**Product**
A collaborative robot cell for the end of a packing line. It takes cartons as they come and stacks them on two pallets.

**Who needs it**
- Food and household-goods packers with one to three lines, who stack by hand today. Most buy through a line integrator.
- They have little floor, no three-phase supply at the line end and no robot staff.

**What it must do**
- Cartons 300 × 490 mm, 100 to 300 mm high, up to 19 kg, one per pick.
- Stack to 2,000 mm above the floor, pallet included.
- Five cartons a minute, two shifts a day.
- Fill one pallet while the other is changed.

**What it must fit**
- Pallets 1,200 × 1,200 × 150 mm, brought by pallet truck and set on the floor.
- Packing line that delivers at 620 mm, adjustable by 20 mm either way on site.
- 230 V single phase, 32 A socket, 5.5 kW at most; air at 6 bar.
- Floor space 3.5 × 4.5 m, with both pallets in place.
- No delivered piece over 500 kg, so that a small forklift can place it.

**Safety and surroundings**
- People change pallets beside the running cell, without a fence: ISO 10218-2 and ISO/TS 15066.
- Emergency stop to IEC 60204-1, at the operator's panel and where cartons enter.
- If power fails, neither arm nor carton may come down.
- Dry hall with cardboard dust; no washing down.

**Business**
- 150 cells a year.
- A middle-priced product: cost matters, but a stopped line costs the buyer more than a dearer bearing.

---

**What the stack asks of the arm**

The pallets lie on either side of the column, their near edges 425 mm from its axis. The farthest carton centre is then 1,524 mm out. The cups hang 443 mm below the wrist. Carrying a 300 mm carton over a 2,000 mm stack with 50 mm to spare puts the wrist at 2,793 mm; setting down a 100 mm carton on the pallet puts it at 693 mm.

Both pallets along one side would leave the base more open. But the farthest carton would then be 1,768 mm out, leaving this arm 684 mm of drop where 860 is needed. A gantry would need legs outside 3.25 m of pallets, in the trucks' way.

**Why the column lifts**

The upper arm is 1,010 mm and the forearm 875, so 1,885 mm in all. On a fixed post the best shoulder height is 1,743 mm. Top and bottom far corners are then both 1,840 mm away. The arm would work 45 mm short of straight, with the forearm pointing 21° upward at the top.

With 600 mm of lift the shoulder stands anywhere from 1,553 to 2,153 mm, and those distances fall to 1,641 and 1,738 mm. The pick point stays within reach at either end of the lift, so the column need only move per layer, not per carton, and 185 mm/s is enough.

**Holding 175 kg up**

Column, arm, gripper and carton weigh about 175 kg, or 1.7 kN. An air cylinder could lift that, but it sinks when vented and can't stop at each layer. A 32 × 10 ball screw can. The load turns it back with 1,700 × 0.010 / 2π × 0.9 = 2.4 Nm. An 8 Nm spring-applied brake sits on the screw itself, so a broken belt drops nothing. The servo drives through a 2:1 belt and gives about 4.3 kN.

Two size 30 rails guide the column. The shoulder's peak torque alone loads each carriage with 1,534 / 0.2 = 7.7 kN, against a rating of 38 kN. A plate across both uprights makes them one frame when the arm reaches sideways.

**Six joints from three sizes**

Each size of gear and motor is used twice. Rated torque is motor × 160 × 0.75: 1,080, 528 and 126 Nm. Carton and gripper hang with 26.7 kg, or 262 N.

- J1 turns about a plumb axis and pays only for acceleration: 26.7 × 5 × 1.5 = 200 Nm for the load. Its trouble is tilt, estimated at 1,410 Nm when a full load is lifted at full stretch. The gear's rollers may run under 760, so a second bearing sits 65 mm lower in the neck and takes (1,410 − 760) / 0.065 = 10 kN. Whether their play lets the two share it so must be worked out before release.
- J2 holds 262 × 1.885 = 494 Nm of load, and an estimated 1,046 Nm with the arm's weight. That is close to its 1,080. At the farthest carton it is about 840, and 1,270 when lifting at 5 m/s², against a peak of 1,534.
- J3 holds 262 × 0.875 = 229 Nm of load, about 320 with the wrist.
- J4 needs only 262 × 0.18 = 47 Nm, but its bearing carries the forearm: 262 × 0.775 = 203 Nm, where the small gear allows 155. So it gets the middle size, which allows 450. With the wrist's weight and 5 m/s² I estimate 420. That is too near for an estimate, and must be worked out again from weighed parts.
- J5 has the load plumb below it and sees about 70 Nm at 5 m/s².
- J6 only turns the carton: 0.52 kg m² at 10 rad/s² asks 5 Nm.

The upper tube is 120 × 4 mm aluminium: 1,046 Nm over 40,900 mm³ is 26 MPa. The forearm, 90 × 3, sees 31 MPa at its joint's rated torque.

**Leads inside, air outside**

The 48 V cores and control lead run through the hollow shafts from drive board to drive board. Rubber inserts grip them at each end, so twist doesn't reach a terminal. Air for the gripper stays in a conduit outside, where a leak is found and changed quickly. The price is software limits: J1 ±170°, J4 ±45°, J5 −60 to +85°, J6 ±120°. Cables to the moving column hang in a loop inside the cabinet.

**Gripping and squaring a carton**

Sixteen bellows cups cover 290 × 318 mm, so all seal on the carton. At 0.6 bar below atmosphere each holds 95 N, 1,520 N in all: 5.4 times a 19 kg carton lifted at 5 m/s².

The arm must find each carton in one place. Rollers bring it to an end stop, and a comb standing up between them pushes it against the left channel. Air at 1 bar on a 50 mm piston gives 190 N; the carton slides with about 75. The parked comb stands 40 mm out from the chain guard, where a carton could run into it. So a plate on the guard first steers cartons 50 mm off it.

**Making 150 a year**

- Base, column and conveyor stand: sawn steel box section and laser-cut plate, welded. Faces that carry rails or bearings are ground, on welded pieces after the welding.
- Cabinet and guards: sheet, laser-cut and bent.
- Joint housings: A356 sand castings, bored afterwards. Five patterns suit 150 to 300 castings a year; die-casting tools would not pay.
- Shafts, flanges, bearing carriers and the gripper post: turned.
- Joint caps: moulded PC-ABS with 1° draft and 2.5 mm walls. Six tools for 150 shots a year each fit this volume worst of all. I accept it for a smooth bore that seals on an O-ring.

Gears, motors, brakes, encoders, rails, screw, rollers, chains, cups and switchgear are bought.

**Putting it together and getting back in**

The base is welded and coated, then the lift is built and bolted on. The wired cabinet is lowered over the column. Joints are built aside, then joined from the base outward; leads are connected next and caps go on last. Base and conveyor travel separately. A door opens on the switchgear and a hatch on lift and valves. The lift belt is changed through a hand hole while the screw's brake holds the column.

**Check against the brief**

Four changes asked for below are not yet in the model that follows, and all hold up its release: area scanners, a gentler stop for J1, less air on the pusher, and a limit on lifting at full stretch.

- Cartons and 19 kg: met at the shoulder by calculation, with 1,270 of 1,534 Nm at the farthest carton; J1's and J4's bearings are open, as said above. The shoulder has little in hand at full stretch: lifting there at 5 m/s² would ask 1,046 × 14.8 / 9.8 = 1,580 Nm, so the controller must bar it.
- 2,000 mm stack: met at the far corners, top and bottom, and at the pallet's inner edge, where J5 needs +76° of its +85°.
- Five a minute: to be tested. Two 110° swings at 80°/s take 2.8 s of the 12.
- Two shifts: life to be tested. The gripper post and its flange are turned from one piece: a weld between them would have little in hand, an estimated 16 MPa of 21, and a crack there drops the carton. At the gripper plate the carton's centre is 262 mm away instead of 448, so the weld there sees about 16 × 262 / 448 = 9 MPa, and the post at the gussets' tips 12. A crack at either would drop the carton too, so both belong in the test.
- One pallet changed while the other fills: met in layout, with a sensor for each.
- Line height: met; 617 mm as drawn, and the feet cover 600 to 640 mm.
- Supply: met by the ratings, 5.5 kW or 24 A, with nothing in hand: 14 A for the arm, 5.5 for the lift, 2.2 for the conveyor and the rest for the controls. The draw is to be measured before release. The lift drive is limited to 5.5 A, at which the servo still gives its 4.3 kN for a load of 1.7. At the servo's 16 A peak the cell would take 24 − 5.5 + 16 = 34.5 A. Air at 6 bar: met.
- Floor: met, 3.15 × 4.05 m.
- Heaviest piece: to be weighed. The station is estimated at 435 kg and the conveyor at 180, but adding up the pieces by their sizes brings the station to about 485. If it tops 500, the arm must travel apart.
- No fence: missed as drawn, and to be tested once changed. At 80°/s a far carton moves at 2.1 m/s, too fast to touch anyone. There is no area scanner, so the safe speed would apply always; at 0.5 m/s the two swings alone take over 11 s. This target and the rate pull against each other. Area scanners must slow the arm only while someone is near; their reach has to be worked out with the longer stopping way below, and their places so that no stack hides anyone. The rate will drop during a pallet change. A cover shuts the 24 mm cut-out behind each drive chain, where a finger could reach it. The pusher's 190 N is more than the 140 that ISO/TS 15066 allows on a trapped hand. Its regulator must be set to 0.7 bar: 133 N still moves the carton.
- Emergency stop: missed as drawn. Two buttons and a category 1 stop are in place, but J1 can stop too hard for the arm's bearings; stopping times are to be tested. Stopping J1 hard pushes the carton with 350 N. That alone puts about 170 Nm on J6's bearing and 200 on J5's, which may run under 155. J2's bearing takes most of J1's torque as tilt, up to 1,534 Nm at its peak, and may run under 760. J3's and J4's may run under 450 and can see more as well. So J1's motor and brake must both stop it gently enough for every bearing, also with the arm drawn in. That allows at most half the peak torque, to be worked out, and at least doubles the stopping way. Such stops are rare, but need a test.
- Power failure: the brakes meet it for the arm. The shoulder's holds 14 × 160 = 2,240 Nm against 1,046, and the elbow's 6 × 160 = 960 against about 320. For the carton it isn't shown. How long the check valve keeps the vacuum is to be tested. The ejector's supply valves stay open without current, so that it goes on sucking while the line has air; how long that lasts with the compressor off is to be tested too. If the carton can fall before someone props it, the cell needs an air tank. When the cell is switched off, the slide valve shuts its air.
- Dust: filters and seals are in place; to be tested.
- Price: not costed.

One limit goes in the manual: cartons may overhang toward the base by 20 mm at most. The rub rails hold a pallet 60 mm off the base, and the shoulder sweeps within 34 mm of a flush stack. With rails of 40 mm it would be 14, and four 300 mm cartons with 4 mm gaps already overhang by 6.

design.py (build123d, millimetres) builds the pieces and their assembly, and ends with product, the parts list, where each made piece names the folder of its shop programs. Its other words: bodies: what moves as one, the first standing still; joins: how the copies of a body hold; joints: a tree, each at 0 in the pose drawn; stops: copies that meet at the end of a range; couples: gears, screws, belts and cables; cables: drawn only; order: each copy with the way it comes from, and how far; show: about six seconds of the product at work; stands: false if it is held, hung or bolted down; mounted: what a wall, door or bench holds; carries: the load of its use; yearly: how many are made in a year; spec: the ratings, loads, sizes and flows of such a product; drives: what moves each axis; tools: tool points with their payload. Part 1 of 6:

FILE: design.py
"""Collaborative palletizing cell: a six-axis arm on a lifting column, between two pallets and a roller conveyor.

The origin is on the floor under the column. +x points at the conveyor, +y along it.
"""

import math
from collections import defaultdict, namedtuple
from functools import cache, partial
from itertools import cycle

from build123d import *


X, Y, Z = Vector(1, 0, 0), Vector(0, 1, 0), Vector(0, 0, 1)

# ---------------------------------------------------------------- sizes: threads and fits
PITCH = {3: 0.5, 4: 0.7, 5: 0.8, 6: 1, 8: 1.25, 10: 1.5, 12: 1.75, 16: 2}
CLEAR = {3: 3.4, 4: 4.5, 5: 5.5, 6: 6.6, 8: 9, 10: 11, 12: 13.5}
COUNTERBORE = {3: 6.5, 4: 8, 5: 10}
RIVET_NUT = {4: (6, 8), 5: (7, 9), 8: (11, 13)}  # its hole, and its length when set
KEYS = {15: (5, 5, 3), 19: (6, 6, 3.5), 20: (6, 6, 3.5), 25: (8, 7, 4)}  # DIN 6885 by shaft: width, height, depth in the shaft
SLIP, BOND, PRESS, BEARING_FIT = 0.04, 0.1, 0.06, 0.01  # on diameter: a pilot's play, a glue gap, and the interference of a hub and of a bearing
LEAD, SOCKET_PLAY, DRAW = 0.5, 0.05, 0.1  # lead-in chamfer; the play of a spigot in its socket; the offset by which its screws draw it home
RING_PLAY, END_PLAY = 0.024, 0.2  # an outer bearing ring slides into its seat; the room in which it finds its place before its bond cures
WAVE_FLAT, HUB_FLAT = 1, 0.5  # the flats by which a rotor shaft drives its wave generator and its brake disc
GASKET_T, GASKET_GAP = 1, 0.8  # a flat gasket under screws of its own, and the gap to which it is squeezed


# ---------------------------------------------------------------- sizes: joint modules
class Module:
    """The sizes of one joint module. z runs from the nose (0) back to the cap, and the side port points to +x."""

    def __init__(self, **sizes):
        self.sizes, self.case, self.neck, self.output_d = sizes, sizes["name"], 0, sizes["spigot"]
        vars(self).update(sizes)
        self.band_seat, self.band_w = self.collar - 2 * BAND_T, self.engage - 3
        self.ring_z = -self.band_w / 2 - 0.5
        self.opening, self.pocket = self.spigot - 2 * self.rim, self.engage // 2
        self.top, self.bore = self.length + CAP_LIP, self.barrel - 2 * self.wall
        self.race_end = GEAR_FACE + self.race_w
        self.gear_end, self.gear_pilot = self.race_end + self.gear_l, self.gear_d
        self.seat = self.gear_end - self.gear_t
        self.front_z = self.gear_end + 5
        self.hub_end = self.front_z + self.front[2]
        self.stack_z = self.hub_end + 2
        self.web_end = self.stack_z - self.winding - 1.5
        self.sleeve_end = self.stack_z + self.stack + self.winding + 4
        self.sleeve_d = self.stator + 2 * self.sleeve
        self.rear_z, self.brake_z = self.sleeve_end - 3, self.sleeve_end + 8
        self.encoder_z = self.brake_z + self.brake_h
        self.bell_z = self.encoder_z + ENCODER_H + 1
        self.tail_end = self.bell_z + self.tail[2]
        self.insert_z = self.tail_end + 2.5
        self.bell_top = self.insert_z + INSERT_L - 0.5
        self.board_z = self.bell_top + BOARD_GAP
        self.board_top = self.board_z + BOARD_T
        self.wave_d, self.magnet_seat, self.hub_d = self.front[0] - 3, self.front[0] + 1, self.rear[0] - 1

    def housed(self, **sizes):
        """The same gear, motor and drive in a housing of their own."""
        return Module(**{**self.sizes, **sizes})


BAND_T, BAND_STRETCH, SEAM = 2, 2.2, 1  # the rubber band over each ring of screws and its stretch on diameter; the running gap between two modules
CAP_DRAFT = math.tan(math.radians(1))
GEAR_FACE, ENCODER_H, CAP_WALL, UPPER_POST, BOARD_T = 2, 14, 2.5, 12, 1.6
CAP_LIP, CAP_GAP, CAP_PLAY, CAP_MOUTH = 7, 0.8, 0.6, (0.8, 1.5)  # the spigot over which a cap slides, the seam under its rim, its play a side, and its lead-in
CORD, CORD_GLAND, GROOVE = 2.5, 1.95, (2.4, 3.3)  # the cap's O-ring, the room to which it is squeezed, and its groove's start and width
INSERT_L, INSERT_GRIP, HOLDER_T = 7, 0.6, 8  # a lead insert's length, what it is over its seat on diameter, and the plate that holds it
PILOT_H, BOARD_GAP, GAP_PAD_T, LUG_H, PLUG_H = 2, 3, 3.5, 9, 3  # the last two: how high a lead leaves a terminal and a plug
TERMINAL_H, LEAD_ARCH = 5, (16, 30)  # a supply terminal's seat; the corners to which its lead arches, so that it enters its insert straight
POST_ANGLES, BELL_ANGLES, BRAKE_ANGLES, ENCODER_ANGLES, PHASE_ANGLES = (90, 210, 330), (0, 60, 120, 180), (0, 120, 240), (60, 180, 300), (253, 270, 287)
BELL_SINK, BRAKE_SINK, ENCODER_SINK = 12.5, 8, 4  # the depth of their counterbores
# flats: on +x and -y; terminals and plugs: x of those for the hollow shaft and for the side port
BIG_BOARD = dict(board="Big", board_d=150, board_hole=21, grommet=17, flats=(60, 54), post_r=46, small=4, bell=(100, 106), window=30,
                 bridge_y=-32, phase_y=-46, phase_pitch=22, pad_w=14, terminals=(-30, 42), terminal_y=8, fused=(-24, 24), plugs=(-52, 21),
                 encoder_plug=(-39.6, -49), brake_plug=(38, -49), insert=(22, 18))
SMALL_BOARD = dict(board="Small", board_d=98, board_hole=13, grommet=10, flats=(38, 35), post_r=29, small=3, bell=(64, 72), window=19,
                   bridge_y=-20, phase_y=-29, phase_pitch=12.5, pad_w=10, terminals=(-17, 28), terminal_y=5.5, fused=None, plugs=(-31, 14),
                   encoder_plug=(-25.6, -30.5), brake_plug=(23, -30.5), insert=(14, 10))

# The gears are long-cup sets, gear_l long behind their output bearing. race, race_w, roller: that bearing's track, width and rollers; tilt: what it may run under.
LARGE = Module(
    name="Large", barrel=200, wall=6, nose=174, nose_l=46, taper=9, length=218, port_at=122, port=121, collar=168,
    spigot=150, engage=22, rim=14, ring=(6, 20, 12), dowel=6, cable_way=100, lead_x=80, o_ring=188,  # socket; ring: thread, length, count
    gear=50, ratio=160, cup=127, gear_l=64, gear_d=166, gear_flange=187, gear_t=26, gear_pcd=177, gear_screws=(6, 45, 16),
    race=138, race_w=28, roller=14, tilt=760, race_pcd=82, race_screws=(10, 35, 8), race_bore=47, seal=(152, 6), carrier_t=8,
    stator=132, air_gap=94, stack=40, winding=8, sleeve=8, front=(45, 68, 12), rear=(40, 52, 7), tail=(25, 37, 7), bearings=(6909, 6808, 6805),
    rotor_bore=32, tube=(30, 22), inner_seal=(28, 35, 4), brake_d=80, brake_h=30, brake_screw=30, leads=(6, 4), phases=4.5, **BIG_BOARD,
    watts=2000, torque=9, hold=14, coil=20, peak=1534, speed=80,  # 43 A, 61 A at the gear's peak
    grams=dict(spline=5200, flexspline=2900, wave=1400, stator=1900, magnets=800, brake=880, disc=90, front=130, rear=33, tail=22, seal=35))
MEDIUM = Module(
    name="Medium", barrel=172, wall=6, nose=150, nose_l=32, taper=8, length=196, port_at=115, port=107, collar=146,
    spigot=128, engage=22, rim=14, ring=(6, 20, 8), dowel=6, cable_way=100, lead_x=66, o_ring=160,
    gear=40, ratio=160, cup=102, gear_l=53, gear_d=134, gear_flange=155, gear_t=17, gear_pcd=145, gear_screws=(5, 35, 16),
    race=110, race_w=23, roller=11, tilt=450, race_pcd=62, race_screws=(8, 30, 8), race_bore=36, seal=(122, 5), carrier_t=8,
    stator=100, air_gap=62, stack=32, winding=7, sleeve=8, front=(35, 55, 10), rear=(30, 42, 7), tail=(20, 32, 7), bearings=(6907, 6806, 6804),
    rotor_bore=25, tube=(23, 18), inner_seal=(22, 28, 4), brake_d=80, brake_h=18, brake_screw=16, leads=(6, 4), phases=4, **BIG_BOARD,
    watts=1500, torque=4.4, hold=6, coil=14, peak=841, speed=120,  # 31 A, 49 A at the gear's peak
    grams=dict(spline=2850, flexspline=1530, wave=620, stator=1050, magnets=290, brake=540, disc=60, front=75, rear=24, tail=18, seal=20))
SMALL = Module(
    name="Small", barrel=116, wall=6, nose=106, nose_l=22, taper=8, length=158, port_at=100, port=79, collar=104,
    spigot=90, engage=18, rim=12, ring=(5, 16, 8), dowel=4, cable_way=66, lead_x=42, o_ring=105,
    gear=25, ratio=160, cup=64, gear_l=37, gear_d=80, gear_flange=100, gear_t=12, gear_pcd=90, gear_screws=(4, 30, 12),
    race=62, race_w=15, roller=6, tilt=155, race_pcd=40, race_screws=(6, 25, 8), race_bore=24, seal=(70, 4), carrier_t=7,
    stator=64, air_gap=42, stack=24, winding=6, sleeve=6, front=(25, 37, 7), rear=(20, 32, 7), tail=(12, 21, 5), bearings=(6805, 6804, 6801),
    rotor_bore=15, tube=(14, 10), inner_seal=(13, 19, 3), brake_d=50, brake_h=16, brake_screw=16, leads=(3, 3), phases=2.5, **SMALL_BOARD,
    watts=550, torque=1.05, hold=1.5, coil=8, peak=170, speed=180,  # 11 A, 15 A at the drive's limit
    grams=dict(spline=950, flexspline=350, wave=200, stator=300, magnets=110, brake=190, disc=25, front=22, rear=18, tail=6, seal=8))
# J1's nose runs on as a plain neck, down to the foot's flange. J6's nose tapers to the tool flange.
BASE_JOINT = LARGE.housed(case="Base", neck=57, taper=4, port_at=110, cable_way=80)
TOOL_JOINT = SMALL.housed(case="Tool", nose=100, nose_l=2, taper=28, output_d=76)
NECK_BEARING, NECK_BEARING_AT, NECK_SHOULDER = (130, 165, 18), 1, 3  # 6826; how far it lies inside the neck, and the height of its shoulders
GEAR_EFFICIENCY, ROTOR_RIM, ROTOR_HUB = 0.75, 7, 3  # a magnet ring's rim with its magnets, and its hub and web
CAPS = {"Base": (BASE_JOINT, 41, 6), "Shoulder": (LARGE, 41, 14), "Elbow": (MEDIUM, 58, 12), "Roll": (MEDIUM, 25, 16),
        "Wrist": (SMALL, 48, -14), "Tool": (TOOL_JOINT, 46, 6)}  # height, edge radius or chamfer
CAP_FACETS, FACET_R, CHAMFER_R = {"Wrist": (10, 30), "Tool": (46, -17)}, 4, 5  # x of a facet's crease and its fall toward the port; the radii of the edges

# ---------------------------------------------------------------- sizes: arm
FOOT_Z, FOOT_W, FOOT_T, FOOT_R = 1355, 200, 30, 20
FOOT_H, FOOT_BOLTS, FOOT_DOWELS, FOOT_PLUG = FOOT_T + BASE_JOINT.neck, 82, 80, (96, 22, 54)
BASE_LOOP = (300, 42)  # the leads hang this deep and wide in the column, so that 0.9 m of them takes J1's twist
UPPER_ARM, FOREARM = 1010, 875
UPPER_TUBE, FORE_TUBE, STUB = (120, 4), (90, 3), 60  # diameter and wall; the stub that is bonded into the tube
TUBE_PIN, TUBE_PINS, TUBE_PIN_AT = (6, 12), 4, 45  # they clock each stub in its tube and back up the bond
TUBE_ENDS = {"Shoulder": (LARGE, UPPER_TUBE, 162, 20, 34), "Elbow": (MEDIUM, UPPER_TUBE, 140, 8, 20), "Wrist": (SMALL, FORE_TUBE, 100, 14, 22)}  # flange diameter and height, whole height
ROOT_H = 48  # the forearm's socket
YAW, LEAN, DROP = -7, 22, 49
TOOL_H, TOOL_FACE, TOOL_PCD, TOOL_PILOT, TOOL_BORE = 30, 80, 63, 40, 30  # ISO 9409-1-63-4-M6
TOOL_SCREW, TOOL_SCREWS, TOOL_DOWEL, TOOL_RECESS, TOOL_RIM = 6, 4, 6, 6, 7  # of that standard too; the last two: the lengths of its inner and outer pilot
HUB_SCREWS, HUB_SINK = (5, 16, 8), 5.5  # they hold the tool flange on J6's output flange: thread, length, count
CONDUIT, STRAP_W, STRAP_RISE = 26, 16, 30
UPPER_STRAPS, FORE_STRAPS = (172, 790), (185, 745)

# ---------------------------------------------------------------- sizes: gripper
POST, POST_L, POST_FLANGE_T, GUSSET = (45, 5), 186, 14, (52, 70, 5)
GRIP_PLATE, GRIP_WINDOW, KEY_HOLE = (300, 300, 10), (80, 90), 9
BAR, BAR_X, BAR_WALL, BAR_FLOOR, BAR_RIB, BAR_CORNER, BAR_CAP_T = (120, 340, 50), 90, 3, 5, (16, 10), 12, 8
BAR_SCREW_Y, BAR_PORT_Y = 120, -75
CUP_D, CUP_H, CUP_X, CUP_Y = 54, 52, 28, (-132, -44, 44, 132)
EJECTOR, EJECTOR_Y = (36, 44, 100), -72

# ---------------------------------------------------------------- sizes: base
DECK_Z, DECK_T, FRAME_Z = 150, 2, 28
FRAME_TOP = DECK_Z - DECK_T
BASE_REAR, BASE_FRONT, BASE_HALF, WING_X, WING_HALF = -870, 847, 365, 580, 700
FRAME_TUBE, FRONT_TUBE, CROSS_TUBE, BEAM_TUBE = (60, 120, 3), (100, 120, 5), (60, 100, 3), (80, 100, 3)  # width, height, wall
PAD_T, CROSS_X, PAD_BOLTS = 20, (-770, -345, 125), (45, 138)  # the bolts' distances from the middle
PAN_Z = 40  # the sheet that shuts the belt's bay from below
TUBE_CAP_T, BEAM_IN, BEAM_END, BEAM_BOLTS = 3, 330, 1410, (372, 472, 572)
BEAM_CAP_T, SHOE_T, SHOE_BOLTS, SOLE, SOLE_IN = 12, 8, ((-27, 27), (60, 126)), (95, 120, 8), 45  # x and z of the bolts; the sole reaches SOLE_IN under the beam
BRACKET, BRACKET_T, BRACKET_BOLTS = (90, 100, 90), 6, ((-22, 22), (45, 70))  # width, foot, height; y and z of its bolts
DECK_HOLE, DECK_HOLE_D = (-470, 150), 30  # for the leads to the pallet sensors
FRONT_BRACKET_Y, REAR_BRACKET_Y, PALLET_SENSOR_X, PALLET_SENSOR_Z = 640, 240, 497, 95  # the sensors face the pallets' corner blocks
PALLET, PALLET_X, PALLET_GAP = (1200, 1200, 150), -28, 60
RUB_RAIL, RUB_RAIL_Z, RUB_LEAD, SENSOR_RECESS = (1430, 10), 128, (200, 35), 4  # length and thickness; its lead-in
CARTON, CARTON_CORNER, CARTON_GAP = (300, 490, 265), (335, 490), 4

# ---------------------------------------------------------------- sizes: lift, all inside the cabinet but the column
STROKE, COLUMN, COLUMN_WALL, COLUMN_R, COLUMN_Z, END_PLATE_T = 600, 200, 5, 12, 280, 19.5  # ground from plate 20
MAST_FOOT, MAST_FOOT_HALF, MAST_FOOT_T, HAND_HOLE = (-400, 160), 186, 19.5, (-185, -60, 50)  # ground from plate 20
SADDLE, RAIL_Y, GUIDE_H = (340, 200, 19.5), PAD_BOLTS[1], 45  # ground from plate 20
SADDLE_GUSSET, SADDLE_GUSSET_Y = (120, 72, 8), 88
RAIL, RAIL_Z, RAIL_PITCH, RAIL_DOWEL_Z = (28, 26, 860), 175, 80, (245, 605, 965)  # size 30 profile rail, screwed from below
CARRIAGE, CARRIAGE_Z, CARRIAGE_HOLES = (60, 97), (250, 350), 20
CARRIAGE_STEEL, CARRIAGE_GAP, END_CAP_STEP = 70, 6, 1  # its steel body's length and height over the seat; the step to its plastic end caps
SEAT, WEB, TIE_T, TIE_REAR, TIE_SCREW_Y = (70, 15.5), (180, 70, 8), 12, -275, 12  # the seat is ground from bar 70 x 16
SEAT_X = -COLUMN / 2 - SADDLE[2] - GUIDE_H
SOLE_BACK, SOLE_SCREW_X, SOLE_DOWELS = 1.5, (-200, -270), ((-222, 15), (-322, -15))  # an upright's sole, of the same bar, ends this far behind the seat's face
MAST_BACK, MAST_BACK_Y, MAST_BACK_Z = (12, 8), 116, (265, 285, 305, 450, 470, 490)  # the plate across both uprights: its rim round the screws and its thickness; where they stand
LIMIT_TRIP, LIMIT_Y, OVERRUN = 2, -24, 12  # a carriage's steel body trips a switch LIMIT_TRIP beyond the stroke, and the buffers stand OVERRUN beyond it
LIMIT_Z = (CARRIAGE_Z[0] - CARRIAGE_STEEL / 2 - LIMIT_TRIP, CARRIAGE_Z[1] + STROKE + CARRIAGE_STEEL / 2 + LIMIT_TRIP)
SCREW_D, SCREW_LEAD, SCREW_TOP, NUT, NUT_PCD = 32, 10, 980, (50, 90, 80, 12), 65
SUPPORT, SUPPORT_PCD, LOCK_NUT, LOCK_NUT_HOLE = (25, 75, 28), 58, (32, 12), 46  # ZKLF 2575; its nut is M25 x 1.5
CLAMP_RING, SUPPORT_HOLE = (42, 8), 7  # bore and thickness of the ring over it; the holes in which its screws float
SCREW_BRAKE, SCREW_BRAKE_PCD, BRAKE_POST, BRAKE_KEY = (116, 30), 100, 40, (7, 25)
SERVO, SERVO_X, SERVO_PILOT, SERVO_PCD = (110, 250), -260, 95, 130
BELT_TAKE_UP, NUT_BAR = 3, (112, 20, 10)  # the servo shifts this far each way
PULLEY_Z, PULLEY_TEETH, BELT_PITCH, BELT_W, PULLEY_KEY = 113, (48, 24), 5, 20, (3, 25)
BUFFER_X, BUFFER_Y, LOW_BUFFER, HIGH_BUFFER = -115, 80, (40, 20), (25, 25)
MAST_Z = FRAME_TOP + MAST_FOOT_T
SEAT_Z, SADDLE_Z = MAST_Z + SEAT[1], MAST_Z + LOW_BUFFER[1] + OVERRUN
MAST_TOP = SADDLE_Z + SADDLE[1] + STROKE + OVERRUN + HIGH_BUFFER[1]
DUCT_X, DUCT_Y, DUCT_Z, DUCT_D, DUCT_T, DUCT_LOOP = -150, -60, 1310, 28, 3, 190
DUCT_THREAD, SHELF_Z, HOLDER_AT, HOLDER_H = 32, 24, (-150, -8), 36

# ---------------------------------------------------------------- sizes: cabinet
SHEET, CAB_REAR, CAB_FRONT, CAB_HALF, CAB_TOP, CAB_R, CAB_SEAM = 2, -810, 190, 200, 1060, 22, 85
CAB_INNER = CAB_HALF - SHEET
ROOF = [(CAB_REAR, 1010), (-570, 1290), (-400, 1290), (-400, 1140), (-185, CAB_TOP), (CAB_FRONT - SHEET, CAB_TOP)]
CAB_SCREW_X, PLINTH = (CROSS_X[0], -383, 40), (40, 20)
CLEAT, CLEAT_W, CLEAT_Y, CLEAT_HOLE, CLEAT_DROP, WIDE_WASHER = (40, 20, 5), 30, 172, 12, 8.5, (17, 3)  # angle; its thread lies CLEAT_DROP under its seat
CLEAT_Z = (FRAME_TOP + PLINTH[1], MAST_Z, MAST_Z)
TRUNK, TRUNK_X, TRUNK_Z, RISER_Z, TRUNK_BUSH = (20, 30, 1.5), (-440, 80), 210, (215, 935), (1, 2, 10)  # the bush's wall, collar and length
TRUNK_Y, MAINS_AT, MAINS_GLAND = CAB_INNER - TRUNK[0] / 2, (-700, -180), 20
WIPER, WIPER_PRESS = (20, 5), 0.4  # the felt round the column
FILTER, FILTER_AT, FILTER_HOLE, FILTER_SCREWS = 150, (-594, 1022), 116, 66
INLET_AT, HATCH, HATCH_AT, HATCH_LAP = (-665, 330), (560, 660), (-280, 570), 18  # in the far side
HANDLE, HANDLE_Z = (128, 35, 10), 760  # on the hatch: span, height and thickness
LAMP_X, LAMP_Y, PANEL_HOLE = -480, 152, 22.5
SCREEN, SCREEN_HOLE, SCREEN_AT, BUTTONS_AT, BUTTON_Y = (200, 280), (172, 252), 225, 65, (-120, -60, 0, 60, 120)  # on the console
PUSH_HEAD, MUSHROOM = [(14.5, 0), (14.5, 9, -1), (11, 9), (11, 11)], [(15, 0), (15, 8), (9, 8), (9, 18), (20, 18), (20, 30, 6)]
COVER, COVER_AT, COVER_LIP = (156, 280), 146, 16  # on the roof's slope
COVER_HOLE, COVER_SCREWS, PENDANT_GLAND = (110, 140), (63, 82), (100, 172)
PENDANT, PENDANT_CORNER, PENDANT_SCREEN = (150, 270, 32), (38, 4), (108, 172)  # over its rubber corners; their length, and how far they stand proud
DOOR, DOOR_Z, DOOR_DEPTH, DOORWAY, HINGE_Z, LOCK_Y = (360, 750), 580, 16, (330, 720), (330, 830), -138
DOOR_SEAL, DOOR_GAP, TONGUE_RAMP = (10, 3), 2, (6, 2.5)  # the foam strip, and the gap to which the lock's ramps draw it
ISOLATOR_Y, ISOLATOR_Z = -120, 982
BACKPLATE, BACKPLATE_X, STRAP = (320, 700, 4), -590, (30, 6)
DRIVES_Z, DIN_Z, UPPER_DIN_Z, WIRE_DUCT_Z = 376, 621, 809, (520, 722, 896)  # 22 at least lie between a duct and any terminal face
DIN_X, DIN_L, STRIP_END, WIRE_DUCT, SLOT, SLOT_PITCH = -5, 270, 7, (30, 50, 1.5), 8, 12.5
SIDE_DUCT_X, SIDE_DUCT_Z, SIDE_DUCT_L = DIN_X + (DIN_L + WIRE_DUCT[0]) / 2, 704, 400  # it joins the three others
EARTH_COLLAR, EARTH_WASHER_T, EARTH_LUG_T, EARTH_LUG_L = 1, 0.7, 1, 20
MAINS_END, MAINS_D, PLUG_D, PLUG_L, PLUG_SHROUD, PLUG_PCD = (2260, 1190), 12, 66, 125, (57, 45), 25  # IEC 60309, 32 A, 2P+E
AIR_Z, AIR_Y, VALVE_SCREWS = 575, (-5, 62), ((-103, 70), (280, 364))
AIR_OUT_Y, AIR_BEND = AIR_Y[1] + 40, 24  # the outlet's mouth, and the radius in which its tube turns into the cabinet
GLAND_Y, GLAND, GLAND_Z, TUBE_HOLE_Y, TUBE_HOLE = (110, 145, -30, -65), 16, 195, (5, 30), 14  # the glands: two motors, sensors, stop station
EXHAUST_Y, EXHAUST_TUBE, SILENCER = 70, 10, (30, 55, 12)  # diameter, length and thread

# ---------------------------------------------------------------- sizes: conveyor
CONV_X, CONV_HALF, CONV_START, CONV_L = 1398, 360, -315, 2740
CONV_LEFT, CONV_RIGHT = CONV_X - CONV_HALF, CONV_X + CONV_HALF
LEG, LEG_Y, LEG_Z, LEG_HEAD_T, LEG_SOLE_T, BED_Z, BED_TOP = (60, 60, 2), (-170, 1185, 2300), 90, 12, 20, 505, 652
BRACE, CROSS_Z, STRETCHER_Z = (40, 60, 2), (205, 408), 222
CHANNEL_T, LEFT_FLANGES, RIGHT_FLANGE, RIGHT_TOP = 3, (60, 30), 75, 640
LIP_TOP, FINGER_Z, ROLLER_GAP, CHAIN_WINDOW = 567, 565, 3, (22, 80)  # the right channel's lip and the guard's fingers close round each roller
STOP_BOX, STOP_BOX_AT = (68, 53), (2171, 578)  # on the left channel's outside, at the infeed
CHAIN_PITCH, SPROCKET_TEETH, CHAIN = 9.525, 18, (8, 13.5)  # ISO 06B; its height, and its width over the pins
ROLLERS, ROLLER_D, ROLLER_Z, FIRST_ROLLER, AXLE_D = 32, 60, 587, -272, 15
ROLLER_PITCH, MOTOR_DROP = 9 * CHAIN_PITCH, 22 * CHAIN_PITCH
BLACK_ROLLERS, ZONES, DRIVE_ROLLERS = range(19, 24), (range(0, 14), range(14, 32)), (9, 15)
ROW_X, ROLLER_END = (1739, 1723, 1706), 1694  # the chain rows
GUARD, GUARD_Z, GUARD_R, GUARD_L, GUARD_SCREWS = (70, 2), (617, 655), 4, CONV_L // 2, 3  # in two lengths
STOP_T, TAB, TAB_BOLTS = 3, (40, 100, 8), (535, 595)
NIP_BAR = (34, 8)  # it leaves 5 between the end stop and the first roller
MOTOR_PLATE, MOTOR_X, BOX_X, BOX_Z, BOX_WINDOW, WINDOW_T = (250, 5), 1680, 1742, 275, (130, 90), 2
GEARMOTOR, GEARMOTOR_PCD, CHAIN_TAKE_UP, BOX_POSTS = (104, 72, 150), 120, 5, (95, (300, 465))
CHAIN_COVER, CARTON_GUIDE = (150, 34), (630, 50, 8, 300)  # the guide's length, depth, thickness and ramp
COMB_X, COMB_T, COMB_TOP, COMB_TEETH, TOOTH_W, PUSH_STROKE = 1650, 8, 665, 8, 16, 320
PUSH_Z, PUSH_ROD_Y, PUSH_ROD_D, HANGER, ROD_HANGER_T, CARRIER_T = 412, 120, 20, (370, 360, 5), 8, 8
CYLINDER, CYLINDER_HOLES = (64, 106), 23.25  # ISO 15552, bore 50
SPLITTER_Y, EYE_Y, EYE_Z = (885, 1657, 2343), (-229, 1400), 630


# ================================================================ sketches and features
def corners(points):
    """A closed outline as (start, end, a point of the arc or None). A third number rounds a corner; a negative one chamfers it."""
    turns = []
    for before, point, after in zip([points[-1], *points], points, [*points[1:], points[0]]):
        p, size = Vector(*point[:2]), point[2] if len(point) > 2 else 0
        a, b = (Vector(*before[:2]) - p).normalized(), (Vector(*after[:2]) - p).normalized()
        half = math.radians(a.get_angle(b)) / 2
        back = size / math.tan(half) if size > 0 else -size
        turns.append((p + a * back, p + b * back, p + (a + b).normalized() * size * (1 / math.sin(half) - 1) if size > 0 else None))
    edges = []
    for turn, following in zip(turns, [*turns[1:], turns[0]]):
        edges += [turn, (turn[1], following[0], None)]
    return [edge for edge in edges if (edge[0] - edge[1]).length > 1e-6]


def outline(points, plane=Plane.XY):
    with BuildSketch(plane) as sketch:
        with BuildLine():
            for start, end, via in corners(points):
                Line(start, end) if via is None else ThreePointArc(start, via, end)
        make_face()
    return sketch.sketch


def half_section(profile):
    """The sketch of a round piece, from (radius, z) corners."""
    return outline(profile, Plane.XZ)


def rectangle(x0, x1, y0, y1, radius=0):
    return [(x0, y0, radius), (x1, y0, radius), (x1, y1, radius), (x0, y1, radius)]


def centred(w, h, radius=0, at=(0, 0)):
    return rectangle(at[0] - w / 2, at[0] + w / 2, at[1] - h / 2, at[1] + h / 2, radius)


def mirrored(half):
    """An outline that is symmetric about its second axis, from its right half."""
    return [*half, *((-p[0], *p[1:]) for p in reversed(half))]


def hexagon(across_flats):
    return [polar(across_flats / math.sqrt(3), 60 * k) for k in range(6)]


def folded(line, t, radius):
    """The section of a sheet that is bent along the line and lies on its left, with that inside radius."""
    line = [Vector(*p) for p in line]
    ways = [(b - a).normalized() for a, b in zip(line, line[1:])]
    near, far = [], []
    for p, a, b in zip(line, [ways[0], *ways], [*ways, ways[-1]]):
        q, turn = p + Z.cross(a + b) * (t / (1 + a.dot(b))), a.cross(b).Z
        radii = (0, 0) if abs(turn) < 1e-9 else (radius + t, radius) if turn > 0 else (radius, radius + t)
        near.append((p.X, p.Y, radii[0]))
        far.append((q.X, q.Y, radii[1]))
    return near + far[::-1]


def polar(radius, angle):
    return radius * math.cos(math.radians(angle)), radius * math.sin(math.radians(angle))


def circle(diameter, count, z=0, start=0.5):
    """Points on a bolt circle; start is in steps from +x."""
    return [(*polar(diameter / 2, (k + start) * 360 / count), z) for k in range(count)]


def grid(xs, ys, z=0):
    return [(x, y, z) for x in xs for y in ys]


def both(size):
    return -size, size


def level(z):
    return Plane.XY.offset(z)


def side(y):
    """The upright plane at y, with x and z as its axes. It faces -y."""
    return Plane.XZ.offset(-y)


def across(x):
    """The upright plane at x, with y and z as its axes. It faces +x."""
    return Plane.YZ.offset(x)


def pad(points, plane, length, mode=Mode.ADD):
    """Extrudes an outline along its plane's normal."""
    extrude(outline(points, plane), length, dir=plane.z_dir, mode=mode)


def pocket(points, plane, length):
    pad(points, plane, length, Mode.SUBTRACT)


def boss(d, plane, length, at=(0, 0), mode=Mode.ADD):
    with BuildSketch(plane) as sketch:
        with Locations(at):
            Circle(d / 2)
    extrude(sketch.sketch, length, dir=plane.z_dir, mode=mode)


# A hole: its mouth, the way in, and its sizes. kind: plain, tapped or reamed; head: a counterbore (d, depth); sink: a countersink's diameter.
Bore = namedtuple("Bore", "at way d depth kind blind pitch head sink")


def holes(points, way, d, depth, kind="plain", blind=False, pitch=None, head=None, sink=None):
    pitch = pitch or PITCH[d] if kind == "tapped" else None
    return [Bore(Vector(*p), Vector(way), d, depth, kind, blind, pitch, head, sink) for p in points]


def clearance(points, way, thread, depth, **more):
    return holes(points, way, CLEAR[thread], depth, **more)


def rivet_holes(points, way, thread, wall):
    return holes(points, way, RIVET_NUT[thread][0], wall)


tapped, reamed = partial(holes, kind="tapped"), partial(holes, kind="reamed")


def pilot_drill(bore):
    """Diameter and full depth of the drill that makes a hole, or goes before its tap or reamer."""
    d = {"plain": bore.d, "reamed": bore.d - 0.2, "tapped": round((bore.d - (bore.pitch or 0)) * 20 + 0.01) / 20}[bore.kind]
    return d, bore.depth + bore.blind * {"plain": 0, "reamed": 1, "tapped": 3 * (bore.pitch or 0)}[bore.kind]


@cache
def cutter(*sizes):
    bore = Bore(None, None, *sizes)
    r, (core, deep) = bore.d / 2, pilot_drill(bore)
    mouth = [(bore.head[0] / 2, -0.5), (bore.head[0] / 2, bore.head[1]), (r, bore.head[1])] if bore.head else [(r, -0.5)]
    mouth = [(bore.sink / 2 + 0.5, -0.5), (r, bore.sink / 2 - r)] if bore.sink else mouth
    floor = [(r, bore.depth), *([(core / 2, bore.depth), (core / 2, deep)] if deep > bore.depth else []), (0, deep + 0.3 * core)]
    with BuildPart() as part:
        revolve(half_section([(0, -0.5), *mouth, *(floor if bore.blind else [(r, bore.depth + 0.5), (0, bore.depth + 0.5)])]), Axis.Z)
    return part.part.solid()


def drill(bores):
    add([Plane(b.at, z_dir=b.way).location * cutter(*b[2:]) for b in bores], mode=Mode.SUBTRACT)


def moved(bores, frame):
    return [b._replace(at=point(frame, b.at), way=way(frame, b.way)) for b in bores]


def point(frame, *p):
    return (frame * Pos(*p)).position


def way(frame, direction):
    return point(frame, direction) - frame.position


def frame_at(origin, z_dir, x_dir=None):
    return Plane(origin=origin, z_dir=z_dir, x_dir=x_dir).location


def turned(profile, bores=()):
    with BuildPart() as part:
        revolve(half_section(profile), Axis.Z)
        if bores:
            drill(bores)
    return part.part


def plate(points, t, bores=(), windows=()):
    """A flat piece on z = 0."""
    with BuildPart() as part:
        pad(points, Plane.XY, t)
        for window in windows:
            pocket(window, Plane.XY, t)
        if bores:
            drill(bores)
    return part.part


def tube_radius(section):
    return section[3] if len(section) > 3 else 2 * section[2]


def box_tube(section, length, bores=()):
    """Rectangular tube along z from 0: its width along x, its height along y."""
    w, h, wall = section[:3]
    with BuildPart() as part:
        pad(centred(w, h, tube_radius(section)), Plane.XY, length)
        pocket(centred(w - 2 * wall, h - 2 * wall, tube_radius(section) - wall), Plane.XY, length)
        if bores:
            drill(bores)
    return part.part


def ring(bore, d, z0, z1):
    return turned(rectangle(bore / 2, d / 2, z0, z1))


# ================================================================ standard parts
SOCKET_HEAD = {3: (5.5, 2.5), 4: (7, 3), 5: (8.5, 4), 6: (10, 5), 8: (13, 6), 10: (16, 8), 12: (18, 10)}  # diameter, key
BUTTON_HEAD = {4: (7.6, 2.2, 2.5), 5: (9.5, 2.75, 3), 6: (10.5, 3.3, 4), 8: (14, 4.4, 5)}  # diameter, height, key
HEX_HEAD = {8: (13, 5.3), 10: (16, 6.4), 12: (18, 7.5)}  # across flats, height
FULL_NUT, THIN_NUT = {6: (10, 5.2), 8: (13, 6.8), 16: (24, 14.8)}, {8: (13, 4)}  # across flats, height
SUNK_HEAD, SUNK_BELOW = 2.24, 0.3


def make_screw(standard, d, length):
    tip = [(0, -length), (d / 2, -length, -min(0.12 * d, 0.6))]
    with BuildPart() as part:
        if standard == "ISO4017":
            flats, high = HEX_HEAD[d]
            pad(hexagon(flats), Plane.XY, high)
            revolve(half_section([(0, 0), (flats, 0), (flats / 2, high), (0, high)]), Axis.Z, mode=Mode.INTERSECT)
            revolve(half_section([*tip, (d / 2, 0), (0, 0)]), Axis.Z)
            return part.part
        if standard == "ISO4762":
            (head, key), high = SOCKET_HEAD[d], d
            crown = [(d / 2, 0), (head / 2, 0), (head / 2, high, -0.05 * head)]
        elif standard == "ISO7380":
            head, high, key = BUTTON_HEAD[d]
            crown = [(d / 2, 0), (head / 2, 0), (head / 2, 0.15 * high), (0.42 * head, 0.55 * high), (0.21 * head, high)]
        else:
            high, key = 0, d - 2
            crown = [(d / 2, -(SUNK_HEAD - 1) * d / 2), (SUNK_HEAD * d / 2, 0)]
        revolve(half_section([*tip, *crown, (0, high)]), Axis.Z)
        pocket(hexagon(key), level(high - 0.4 * d), 0.4 * d)
    return part.part


def make_nut(d, flats, high):
    with BuildPart() as part:
        pad(hexagon(flats), Plane.XY, high)
        boss(d, Plane.XY, high, mode=Mode.SUBTRACT)
    return part.part


def make_key(shaft, length):
    """It lies on the -x side of its shaft."""
    w, high, deep = KEYS[shaft]
    return plate(rectangle(deep - high - shaft / 2, deep - shaft / 2, *both(w / 2)), length)


def keyway(shaft, z, length):
    """Cuts the key's pocket in a shaft, or its groove through a hub."""
    w, high, deep = KEYS[shaft]
    pocket(rectangle(deep - high - shaft / 2 - 0.3, deep - shaft / 2, *both(w / 2)), level(z), length)


def make_dowel(d, length):
    return turned([(0, 0), (d / 2, 0, -0.1 * d), (d / 2, length, -0.1 * d), (0, length)])


def make_inner_ring(bore, d, w):
    return ring(bore, bore + 0.32 * (d - bore), 0, w)


def make_outer_ring(bore, d, w):
    inside = (bore + 0.32 * (d - bore) + 0.5) / 2
    return turned([(inside, 0), (d / 2, 0, -0.3), (d / 2, w, -0.3), (inside, w)])


def spacer_holes(d, length):
    return tapped([(0, 0, length)], -Z, d, 2 * d, blind=True)


def make_spacer(d, length, stud):
    """A hexagon spacer with a stud below and a thread above."""
    with BuildPart() as part:
        pad(hexagon({3: 5.5, 4: 7, 5: 8, 6: 10}[d]), Plane.XY, length)
        boss(d, level(-stud), stud)
        drill(spacer_holes(d, length))
    return part.part


# ================================================================ the socket that joins modules and tubes
# Its frame lies in the collar's face, and z points out of it.
def spokes(radius, count, z):
    """Points round the axis, each with its way inward."""
    return [(p, -Vector(p[0], p[1], 0).normalized()) for p in circle(2 * radius, count, z)]


def radial(m, radius, shift=0):
    return spokes(radius, m.ring[2], m.ring_z + shift)


def dowel_at(m):
    return 0, (m.spigot - m.rim) / 2, -m.engage


def ring_holes(m):
    """They lie a little nearer the ledge than the threads in the spigot, so that each countersunk head wedges the spigot onto the ledge."""
    d, wall = m.ring[0], (m.band_seat - m.spigot) / 2
    return [h for p, inward in radial(m, m.band_seat / 2, -DRAW) for h in clearance([p], inward, d, wall, sink=SUNK_HEAD * d + 2 * SUNK_BELOW)]


def socket_holes(m):
    return ring_holes(m) + reamed([dowel_at(m)], -Z, m.dowel, m.dowel, blind=True)


def spigot_holes(m, blind=False):
    threads = [h for p, inward in radial(m, m.spigot / 2) for h in tapped([p], inward, m.ring[0], m.rim + blind, blind=blind)]
    return threads + holes([dowel_at(m)], Z, m.dowel + 0.1, m.dowel + 1, blind=True)


def socket_corners(m):
    """From the band's shoulder over the collar to the ledge inside."""
    return [(m.band_seat / 2, -m.band_w), (m.band_seat / 2, 0, -LEAD), (m.spigot / 2, 0, -LEAD), (m.spigot / 2, -m.engage)]


def spigot_corners(m):
    return [(m.opening / 2, -m.engage, -LEAD), ((m.spigot - SOCKET_PLAY) / 2, -m.engage, -2 * LEAD)]


def make_band(m):
    return ring(m.band_seat - BAND_STRETCH, m.collar, -m.band_w, 0)


# ================================================================ joint module
def port_frame(m):
    return frame_at((m.port, 0, m.port_at), X, Z)


def housing_blank(m, stock=0):
    """The outside of a housing: nose, barrel and the blended side port. stock lengthens its three ends."""
    end = -m.neck - stock
    with BuildPart() as part:
        revolve(half_section([(0, end), (m.nose / 2, end), (m.nose / 2, m.nose_l, 6), (m.barrel / 2, m.nose_l + m.taper, 6), (m.barrel / 2, m.top + 20), (0, m.top + 20)]), Axis.Z)
        spin = Axis((0, 0, m.port_at), X)
        root, tip = m.barrel / 2 - 4, m.collar / 2 + 0.5
        revolve(outline([(0, 0), (0, root), (m.port, tip), (m.port + 8, tip), (m.port + 8, 0)], level(m.port_at)), spin)
        seam = [e for e in part.edges() if e.geom_type not in (GeomType.LINE, GeomType.CIRCLE)]
        fillet(seam, 4)
        split(bisect_by=across(m.port + stock), keep=Keep.BOTTOM)
        split(bisect_by=level(m.top + stock), keep=Keep.BOTTOM)
    return part.part


def neck_corners(m):
    """The seat of the neck's bearing, from the mouth up to the gear."""
    seat, shoulder = (NECK_BEARING[1] + RING_PLAY) / 2, NECK_BEARING_AT + NECK_BEARING[2] + END_PLAY - m.neck
    inside = NECK_BEARING[1] / 2 - NECK_SHOULDER
    return [(seat + LEAD, -m.neck), (seat, LEAD - m.neck), (seat, shoulder), (inside, shoulder, -LEAD), (inside, 0), (m.gear_d / 2, 0)]


def housing_bore(m):
    inner, mouth = m.bore / 2, neck_corners(m) if m.neck else [(m.gear_d / 2 + LEAD, 0), (m.gear_d / 2, LEAD)]
    return [(0, -m.neck), *mouth, (m.gear_d / 2, m.seat, -LEAD), (inner, m.seat), (inner, m.top - LEAD), (inner + LEAD, m.top), (0, m.top)]


def cap_bore(m):
    """The radius of a cap's skirt where it lies on the O-ring."""
    return m.barrel / 2 - CAP_WALL - (GROOVE[0] + GROOVE[1] / 2 - CAP_GAP) * CAP_DRAFT


def cap_spigot(m):
    """The radii of the spigot on the housing's end and of the floor of its groove."""
    return round(cap_bore(m) - CAP_PLAY, 2), round(cap_bore(m) - CORD_GLAND, 2)


def cap_spigot_corners(m):
    """From the seam over the spigot to the housing's end."""
    return [(m.barrel / 2 + 2, m.length), (cap_spigot(m)[0], m.length), (cap_spigot(m)[0], m.top, -LEAD)]


def gear_screw_points(m, z):
    return circle(m.gear_pcd, m.gear_screws[2], z)


def gear_threads(m):
    d, long, _ = m.gear_screws
    return tapped(gear_screw_points(m, m.seat), -Z, d, long - m.gear_t - m.carrier_t + 1.5, blind=True)


def housing_holes(m):
    return gear_threads(m) + moved(socket_holes(m), port_frame(m))


def housing(m):
    port, spin = Plane(port_frame(m)), Axis((0, 0, m.port_at), X)
    section = Plane(port.origin, x_dir=Y, z_dir=-Z)
    with BuildPart() as part:
        add(housing_blank(m))
        revolve(half_section(housing_bore(m)), Axis.Z, mode=Mode.SUBTRACT)
        revolve(half_section([*cap_spigot_corners(m), (m.bore / 2, m.top), (m.bore / 2, m.top + 1), (m.barrel / 2 + 2, m.top + 1)]), Axis.Z, mode=Mode.SUBTRACT)
        revolve(half_section(rectangle(cap_spigot(m)[1], m.barrel / 2, m.length + GROOVE[0], m.length + sum(GROOVE))), Axis.Z, mode=Mode.SUBTRACT)
        boss(m.cable_way, port, -m.port, mode=Mode.SUBTRACT)
        cut = [(0, 1), (m.barrel, 1), (m.barrel, -m.band_w), *socket_corners(m), (0, -m.engage)]
        revolve(outline(cut, section), spin, mode=Mode.SUBTRACT)
        drill(housing_holes(m))
    return part.part


def well_r(m):
    return m.race_pcd / 2 + m.race_screws[0]


def output_corners(m, hub):
    """From the face that bears on the inner ring of the gear's bearing, over its pilot and the hollow shaft's seat, to the well for the screws' heads."""
    face, floor, seat, pilot = SEAM + GEAR_FACE, m.pocket - m.engage, (m.inner_seal[0] - 1 + SLIP) / 2, (m.race_bore - SLIP) / 2
    return [(hub, face, -LEAD), (pilot, face), (pilot, face + 4, -LEAD), (seat, face + 4, -0.2), (seat, floor, -1), (well_r(m), floor)]


def output_flange_profile(m):
    spigot, hub = (m.output_d - SOCKET_PLAY) / 2, m.race / 2 - 1
    return [(well_r(m), -m.engage, -LEAD), (spigot, -m.engage, -2 * LEAD), (spigot, 0, -LEAD), (hub, 0), *output_corners(m, hub)]


def race_screw_points(m):
    return circle(m.race_pcd, m.race_screws[2], m.pocket - m.engage)


def race_screw_holes(m):
    return clearance(race_screw_points(m), Z, m.race_screws[0], m.engage - m.pocket + SEAM + GEAR_FACE)


def output_flange_holes(m):
    return spigot_holes(m, blind=True) + race_screw_holes(m)


def hollow_shaft_seats(m):
    """Diameter, start and end of what is ground: the inner seal's track and the tail bearing's seat."""
    return [(m.inner_seal[0], GEAR_FACE + 4, m.seat + 4), (m.tail[0] + BEARING_FIT, m.bell_z, m.tail_end)]


def hardened_track(m):
    """From and to: the stretch under the inner seal's lip, which is induction-hardened."""
    return m.seat - m.inner_seal[2] - 4, m.seat + 2


def hollow_shaft_profile(m, stock=0):
    """The seat in the output flange, the track of the inner seal, and the seats of the encoder ring and the tail bearing. stock is left on what is ground."""
    (track, shoulder, track_end), (seat, _, end) = hollow_shaft_seats(m)
    outer, inner, nose, track, seat = m.tube[0] / 2, m.tube[1] / 2, (track - 1) / 2, (track + stock) / 2, (seat + stock) / 2
    start, ring_z = m.pocket - m.engage, m.encoder_z + 9
    return [(inner, start, -0.3), (nose, start, -0.3), (nose, shoulder), (track, shoulder, -0.2 - stock / 2), (track, track_end), (outer, track_end), (outer, ring_z, -0.3), (outer - 0.5, ring_z),
            (outer - 0.5, m.bell_z), (seat, m.bell_z), (seat, end, -0.3 - stock / 2), (inner, end, -0.3)]


def carrier_profile(m, trough=True):
    """The front bearing's hub stands inside the stator's end winding, which lies in the trough round it."""
    z, seat, hub, inside = m.gear_end, (m.front[1] + RING_PLAY) / 2, m.air_gap / 2, m.stator / 2 - 1.5
    floor = [(inside, m.web_end), (hub, m.web_end), (hub, m.hub_end)] if trough else [(inside, m.hub_end)]
    return [(m.gear_pilot / 2, z, -LEAD), (m.gear_flange / 2, z, -LEAD), (m.gear_flange / 2, z + m.carrier_t, -LEAD), (m.sleeve_d / 2, z + m.carrier_t, 0.8),
            (m.sleeve_d / 2, m.sleeve_end, -0.3), (m.stator / 2, m.sleeve_end, -0.3), (m.stator / 2, m.stack_z), (inside, m.stack_z),
            *floor, (seat, m.hub_end, -LEAD), (seat, m.front_z), (seat - 2, m.front_z), (seat - 2, z + 3), (m.gear_pilot / 2, z + 3)]


def plate_screw_points(m, z):
    return circle(m.stator + m.sleeve, 4, z)


def carrier_holes(m):
    return clearance(gear_screw_points(m, m.gear_end), Z, m.gear_screws[0], m.carrier_t) + tapped(plate_screw_points(m, m.sleeve_end), -Z, m.small, 10, blind=True)


def ground_seats(m):
    """Diameter, start and end of the seats for the wave generator, the two bearings and the brake disc."""
    return [(m.wave_d + PRESS, m.seat + 2, m.gear_end + 1), (m.front[0] + BEARING_FIT, m.gear_end + 1, m.hub_end),
            (m.rear[0] + BEARING_FIT, m.rear_z, m.brake_z + 2), (m.hub_d - SLIP, m.brake_z + 2, m.encoder_z + 1)]


def rotor_flats(m):
    """Distance from the axis, start and end."""
    wave, _, _, hub = ground_seats(m)
    return [(m.wave_d / 2 - WAVE_FLAT, *wave[1:]), (m.hub_d / 2 - HUB_FLAT, *hub[1:])]


def rotor_shaft_profile(m, stock=0):
    """Wave generator, front bearing, collar, magnet ring, rear bearing, brake hub and encoder ring, in that order. stock is left on the ground seats."""
    start, end = m.seat + 2, m.encoder_z + 5
    wave, front, rear, hub = ((d + stock, to) for d, _, to in ground_seats(m))
    steps = [wave, front, (m.front[0] + 4, m.stack_z), (m.magnet_seat - BOND, m.rear_z - 1), (m.rear[0] + 3.5, m.rear_z), rear, hub, (m.hub_d - 1 - BOND, end)]
    profile, z = [(m.rotor_bore / 2, start, -0.3)], start
    for before, (d, to), after in zip([(0,), *steps], steps, [*steps[1:], (0,)]):
        profile += [(d / 2, end_z, -step if 0 < step < 1 else -0.3 * (step > 0)) for end_z, step in ((z, (d - before[0]) / 2), (to, (d - after[0]) / 2))]
        z = to
    return profile + [(m.rotor_bore / 2, end, -0.3)]


def rotor_shaft(m):
    with BuildPart() as part:
        revolve(half_section(rotor_shaft_profile(m)), Axis.Z)
        for x, start, end in rotor_flats(m):
            pocket(rectangle(x, x + 5, *both(x)), level(start), end - start)
    return part.part

def rear_plate_profile(m):
    """The ridge on its back centres the brake inside and the bell outside."""
    seat, pilot, shoulder = (m.rear[1] + RING_PLAY) / 2, (m.stator - SLIP) / 2, m.rear_z + m.rear[2] + END_PLAY
    inside, outside, top = (m.brake_d + SLIP) / 2, m.brake_d / 2 + 1, m.brake_z + PILOT_H
    return [(seat, m.rear_z, -LEAD), (pilot, m.rear_z, -LEAD), (pilot, m.sleeve_end), (m.sleeve_d / 2, m.sleeve_end, -0.3), (m.sleeve_d / 2, m.brake_z, -LEAD),
            (outside, m.brake_z), (outside, top), (inside, top, -0.3), (inside, m.brake_z), (seat - 1.5, m.brake_z, -LEAD), (seat - 1.5, shoulder), (seat, shoulder)]


def post_points(m, z, angles=POST_ANGLES):
    return [(*polar(m.post_r, a), z) for a in angles]


def brake_points(m, z, angles=BRAKE_ANGLES):
    return [(*polar(m.brake_d / 2 - m.small - 1, a), z) for a in angles]


def phase_points(m, z):
    """Where the motor's leads leave its end winding."""
    return [(*polar(max(m.post_r, m.air_gap / 2 + 6), a), z) for a in PHASE_ANGLES]


def rear_plate_holes(m):
    z, thick = m.brake_z, m.brake_z - m.rear_z
    return (clearance(plate_screw_points(m, z), -Z, m.small, 8) + tapped(post_points(m, z, BELL_ANGLES) + brake_points(m, z), -Z, m.small, thick)
            + holes(phase_points(m, z), -Z, m.phases + 1, thick))


def bell_profile(m):
    """The bell stands over brake and encoder. It holds the hollow shaft's tail bearing, the lead insert and the drive board, and leads the board's heat to the housing."""
    bore, (skirt, flange), seat, shoulder = (m.brake_d + 2 + SLIP) / 2, (d / 2 for d in m.bell), (m.tail[1] + RING_PLAY) / 2, m.tail_end + END_PLAY
    insert, floor = (d / 2 for d in m.insert)
    return [(bore, m.brake_z, -LEAD), (skirt, m.brake_z, -0.3), (skirt, m.bell_z), (flange, m.bell_z, -0.3), (flange, m.bell_top, -LEAD), (insert, m.bell_top, -1),
            (insert, m.insert_z), (floor, m.insert_z, -0.3), (floor, m.tail_end + 1, -0.3), (seat - 1.5, m.tail_end + 1),
            (seat - 1.5, shoulder), (seat, shoulder), (seat, m.bell_z, -LEAD), (bore, m.bell_z)]


def bell_holes(m):
    return (clearance(post_points(m, m.bell_top, BELL_ANGLES), -Z, m.small, m.bell_top - m.brake_z, head=(COUNTERBORE[m.small], BELL_SINK))
            + tapped(post_points(m, m.bell_top), -Z, m.small, 2 * m.small + 1, blind=True))


def bell(m):
    """The leads of motor, brake and encoder leave by the window in its skirt."""
    with BuildPart() as part:
        revolve(half_section(bell_profile(m)), Axis.Z)
        pocket(rectangle(*both(m.bell[1]), -m.bell[1], -m.window), level(m.brake_z), m.bell_z - m.brake_z)
        drill(bell_holes(m))
    return part.part


def lane(m, pole):
    """Where a lead lies beside the others: 48 V plus (pole 1), the control lead (0) or minus (-1)."""
    return pole * (sum(m.leads) / 2 + 0.2)


def make_lead_insert(d, m):
    """A slit rubber insert round the three leads of a module. It is larger than its seat, which closes it on them."""
    bores = [h for pole in (-1, 0, 1) for h in holes([(0, lane(m, pole), 0)], Z, m.leads[pole == 0], INSERT_L)]
    return turned([(0, 0), ((d + INSERT_GRIP) / 2, 0, -LEAD), ((d + INSERT_GRIP) / 2, INSERT_L), (0, INSERT_L)], bores)


def holder_screws(m, z):
    return [p for p in plate_screw_points(m, z) if p[0] > 0]


def lead_holder_holes(m):
    return clearance(holder_screws(m, HOLDER_T), -Z, m.small, HOLDER_T) + holes([(m.lead_x, 0, HOLDER_T)], -Z, m.insert[0], HOLDER_T, sink=m.insert[0] + 1)


def lead_holder(m):
    """It lies on the rear plate under two of that plate's screws, and holds the insert of the leads to the side port. The plate's rim is the insert's stop."""
    inner, outer = m.bell[0] / 2 + 0.3, m.bore / 2 - 0.7
    screw_r = (m.stator + m.sleeve) / 2
    spread = 45 + math.degrees((m.small + 2) / screw_r)
    with BuildPart() as part:
        revolve(outline(rectangle(max(inner, screw_r - 8), outer, 0, HOLDER_T), Plane.XZ.rotated((0, 0, -spread))), Axis.Z, 2 * spread)
        drill(lead_holder_holes(m))
    return part.part


def make_gap_pad(m):
    return plate(centred(3 * m.phase_pitch, m.pad_w, 0, (0, m.bridge_y)), GAP_PAD_T)


def board_holes(m):
    """For its posts, the leads' grommet and the screws of its terminals."""
    lugs = grid(m.terminals, both(m.terminal_y), 0) + grid([k * m.phase_pitch for k in (-1, 0, 1)], [m.phase_y], 0)
    fused = holes([(*m.fused, 0)], Z, 3.2, BOARD_T) if m.fused else []
    return holes(post_points(m, 0) + lugs, Z, {3: 3.2, 4: 4.3}[m.small], BOARD_T) + holes([(0, 0, 0)], Z, m.board_hole, BOARD_T) + fused


def drive_board(m):
    """The leads go down past its two flats."""
    with BuildPart() as part:
        boss(m.board_d, Plane.XY, BOARD_T)
        pad(rectangle(-m.board_d, m.flats[0], -m.flats[1], m.board_d), Plane.XY, BOARD_T, Mode.INTERSECT)
        drill(board_holes(m))
    return part.part


def cap_screw_z(m):
    return m.board_top + UPPER_POST + 3


def cap_profile(name, wall):
    m, high, edge = CAPS[name]
    rim, top, chamfer = m.length + CAP_GAP, m.length + high - wall, -edge - 0.6 * wall
    skirt = lambda z: (m.barrel / 2 - wall - (z - rim) * CAP_DRAFT, z)
    corner = [(*skirt(top), edge - wall)] if edge > 0 else [(*skirt(top - chamfer), CHAMFER_R - wall), (skirt(top - chamfer)[0] - chamfer, top, CHAMFER_R - wall)]
    return [(0, rim), skirt(rim), *corner, (0, top)]


def cap_crown(name, wall=0):
    """The outside of a cap, or with a wall, its hollow. J5's has a facet that falls toward the forearm, and J6's top slopes away from J5."""
    m, high, _ = CAPS[name]
    with BuildPart() as part:
        revolve(half_section(cap_profile(name, wall)), Axis.Z)
        if name in CAP_FACETS:
            crease, fall = CAP_FACETS[name]
            facet = Plane(Pos(crease, 0, m.length + high) * Rot(0, fall, 0)).offset(-wall)
            split(bisect_by=facet, keep=Keep.BOTTOM)
            fillet(part.faces().filter_by(facet).edges(), FACET_R - wall)
    return part.part


def cap_wells(name):
    """The wells in which the three screws sit."""
    m, high, _ = CAPS[name]
    seat, top, r = cap_screw_z(m), m.length + high, CLEAR[m.small] / 2
    well = turned([(0, seat - 3), (r, seat - 3), (r, seat), (m.small + 0.25, seat), (m.small + 0.25 + (top - seat) * CAP_DRAFT, top), (0, top)])
    return [Pos(x, y) * well for x, y, _ in post_points(m, 0)]


def cap(name):
    """Its skirt slides over the housing's spigot and the O-ring there, so the seal doesn't depend on how high the towers stand.

    The ring centres it and is squeezed by 22%: by 12 to 32% if the moulded bore is 0.5 off its size.
    """
    m, high, edge = CAPS[name]
    under, foot, start = m.length + high - CAP_WALL, cap_screw_z(m) - 3, m.top + 1.5
    tower = turned([(0, foot), (m.small + 2.4, foot), (m.small + 2.4 + (under - foot) * CAP_DRAFT, under + 1), (0, under + 1)])
    rim, seam = m.barrel / 2 - CAP_WALL, m.length + CAP_GAP
    with BuildPart() as rib:  # it stiffens the crown's edge
        pad([(rim - 2, start), (m.barrel, start), (m.barrel, under + 1), (rim - 7 - abs(edge) / 2, under + 1)], side(0), 0.85)
        draft(rib.faces().sort_by(Axis.Y)[0], level(under + 1), -0.5)
        mirror(about=Plane.XZ)
    with BuildPart() as hollow:
        add(cap_crown(name, CAP_WALL))
        with Locations(*post_points(m, 0)):
            add(tower, mode=Mode.SUBTRACT)
        fillet(hollow.edges(Select.NEW), CAP_WALL / 2)
        with PolarLocations(0, 6, 30):
            add(rib.part, mode=Mode.SUBTRACT)
        revolve(half_section([(0, seam), (rim + CAP_MOUTH[0], seam), (rim - CAP_MOUTH[0], seam + 2 * CAP_MOUTH[1]), (0, seam + 2 * CAP_MOUTH[1])]), Axis.Z)
    with BuildPart() as part:
        add(cap_crown(name))
        add([hollow.part, *cap_wells(name)], mode=Mode.SUBTRACT)
    return part.part


def make_cap_ring(m):
    """The O-ring, as it lies stretched in its groove."""
    with BuildPart() as part:
        with Locations((0, 0, m.length + GROOVE[0] + GROOVE[1] / 2)):
            Torus(cap_spigot(m)[1] + CORD / 2, CORD / 2)
    return part.part


def roller_track(m, play):
    """The vee in which the crossed rollers run, behind the seal."""
    size = m.roller / math.sqrt(2)
    middle = GEAR_FACE + m.seal[1] + 0.4 + size
    return [(m.race / 2 + play, middle - size), (m.race / 2 + size + play, middle), (m.race / 2 + play, middle + size)]


def make_circular_spline(m):
    """The bearing's outer ring with the seal's seat, the case round the cup, and the toothed flange."""
    pilot, outer, bore, teeth = (m.gear_pilot - SLIP) / 2, (m.gear_d - SLIP) / 2, m.race / 2 + 0.05, m.cup / 2 + 0.05
    (seal, seal_w), room, step = m.seal, outer - m.wall, m.race_end - 1.6 * (m.race < m.cup)
    profile = [*roller_track(m, 0.05)[::-1], (bore, GEAR_FACE + seal_w), (seal / 2, GEAR_FACE + seal_w), (seal / 2, GEAR_FACE), (outer, GEAR_FACE, -LEAD), (outer, m.seat),
               (m.gear_flange / 2, m.seat), (m.gear_flange / 2, m.gear_end), (pilot, m.gear_end), (pilot, m.gear_end + 2.5, -LEAD), (teeth, m.gear_end + 2.5),
               (teeth, m.seat + 2), (room, m.seat + 2), (room, step), (bore, step)]
    return turned(profile, clearance(gear_screw_points(m, m.seat), Z, m.gear_screws[0], m.gear_t))


def flexspline_holes(m):
    return tapped(circle(m.race_pcd, m.race_screws[2], GEAR_FACE), Z, m.race_screws[0], m.race_w)


def make_flexspline(m):
    r, cup, floor = m.race / 2, m.cup / 2, m.race_end
    return turned([(m.race_bore / 2, GEAR_FACE), (r, GEAR_FACE, -0.3), *roller_track(m, 0), (r, floor - 1), (cup - 0.5, floor - 1), (cup - 0.5, m.seat), (cup, m.seat), (cup, m.gear_end),
                   (cup - 1.5, m.gear_end), (cup - 1.5, floor), (m.race_bore / 2, floor)], flexspline_holes(m))


def hub_on_flat(profile, flat):
    """A round hub whose bore has the flat of its shaft."""
    (x, start, end), bore = flat, profile[0][0]
    with BuildPart() as part:
        revolve(half_section(profile), Axis.Z)
        pad(rectangle(x, bore + 0.2, *both(bore / 2)), level(start), end - start)
    return part.part


def make_wave_generator(m):
    """Its collar is the stop for the rotor shaft, and holds the inner seal."""
    flat, (_, seat, w), bore, cam = rotor_flats(m)[0], m.inner_seal, m.wave_d / 2, m.cup / 2 - 1.55
    _, start, end = flat
    return hub_on_flat([(bore, start), (seat / 2, start), (seat / 2, start - w - 1, -LEAD), (bore + 3, start - w - 1), (bore + 3, start), (cam, start), (cam, end), (bore, end)], flat)


def make_stator(m):
    outer, inner, z0, z1 = (m.stator - BOND) / 2, m.air_gap / 2 + 0.5, m.stack_z, m.stack_z + m.stack
    return turned([(inner, z0), (inner + 1, z0), (inner + 1, z0 - m.winding, 2), (outer - 2.5, z0 - m.winding, 2), (outer - 2.5, z0), (outer, z0), (outer, z1),
                   (outer - 2.5, z1), (outer - 2.5, z1 + m.winding, 2), (inner + 1, z1 + m.winding, 2), (inner + 1, z1), (inner, z1)])
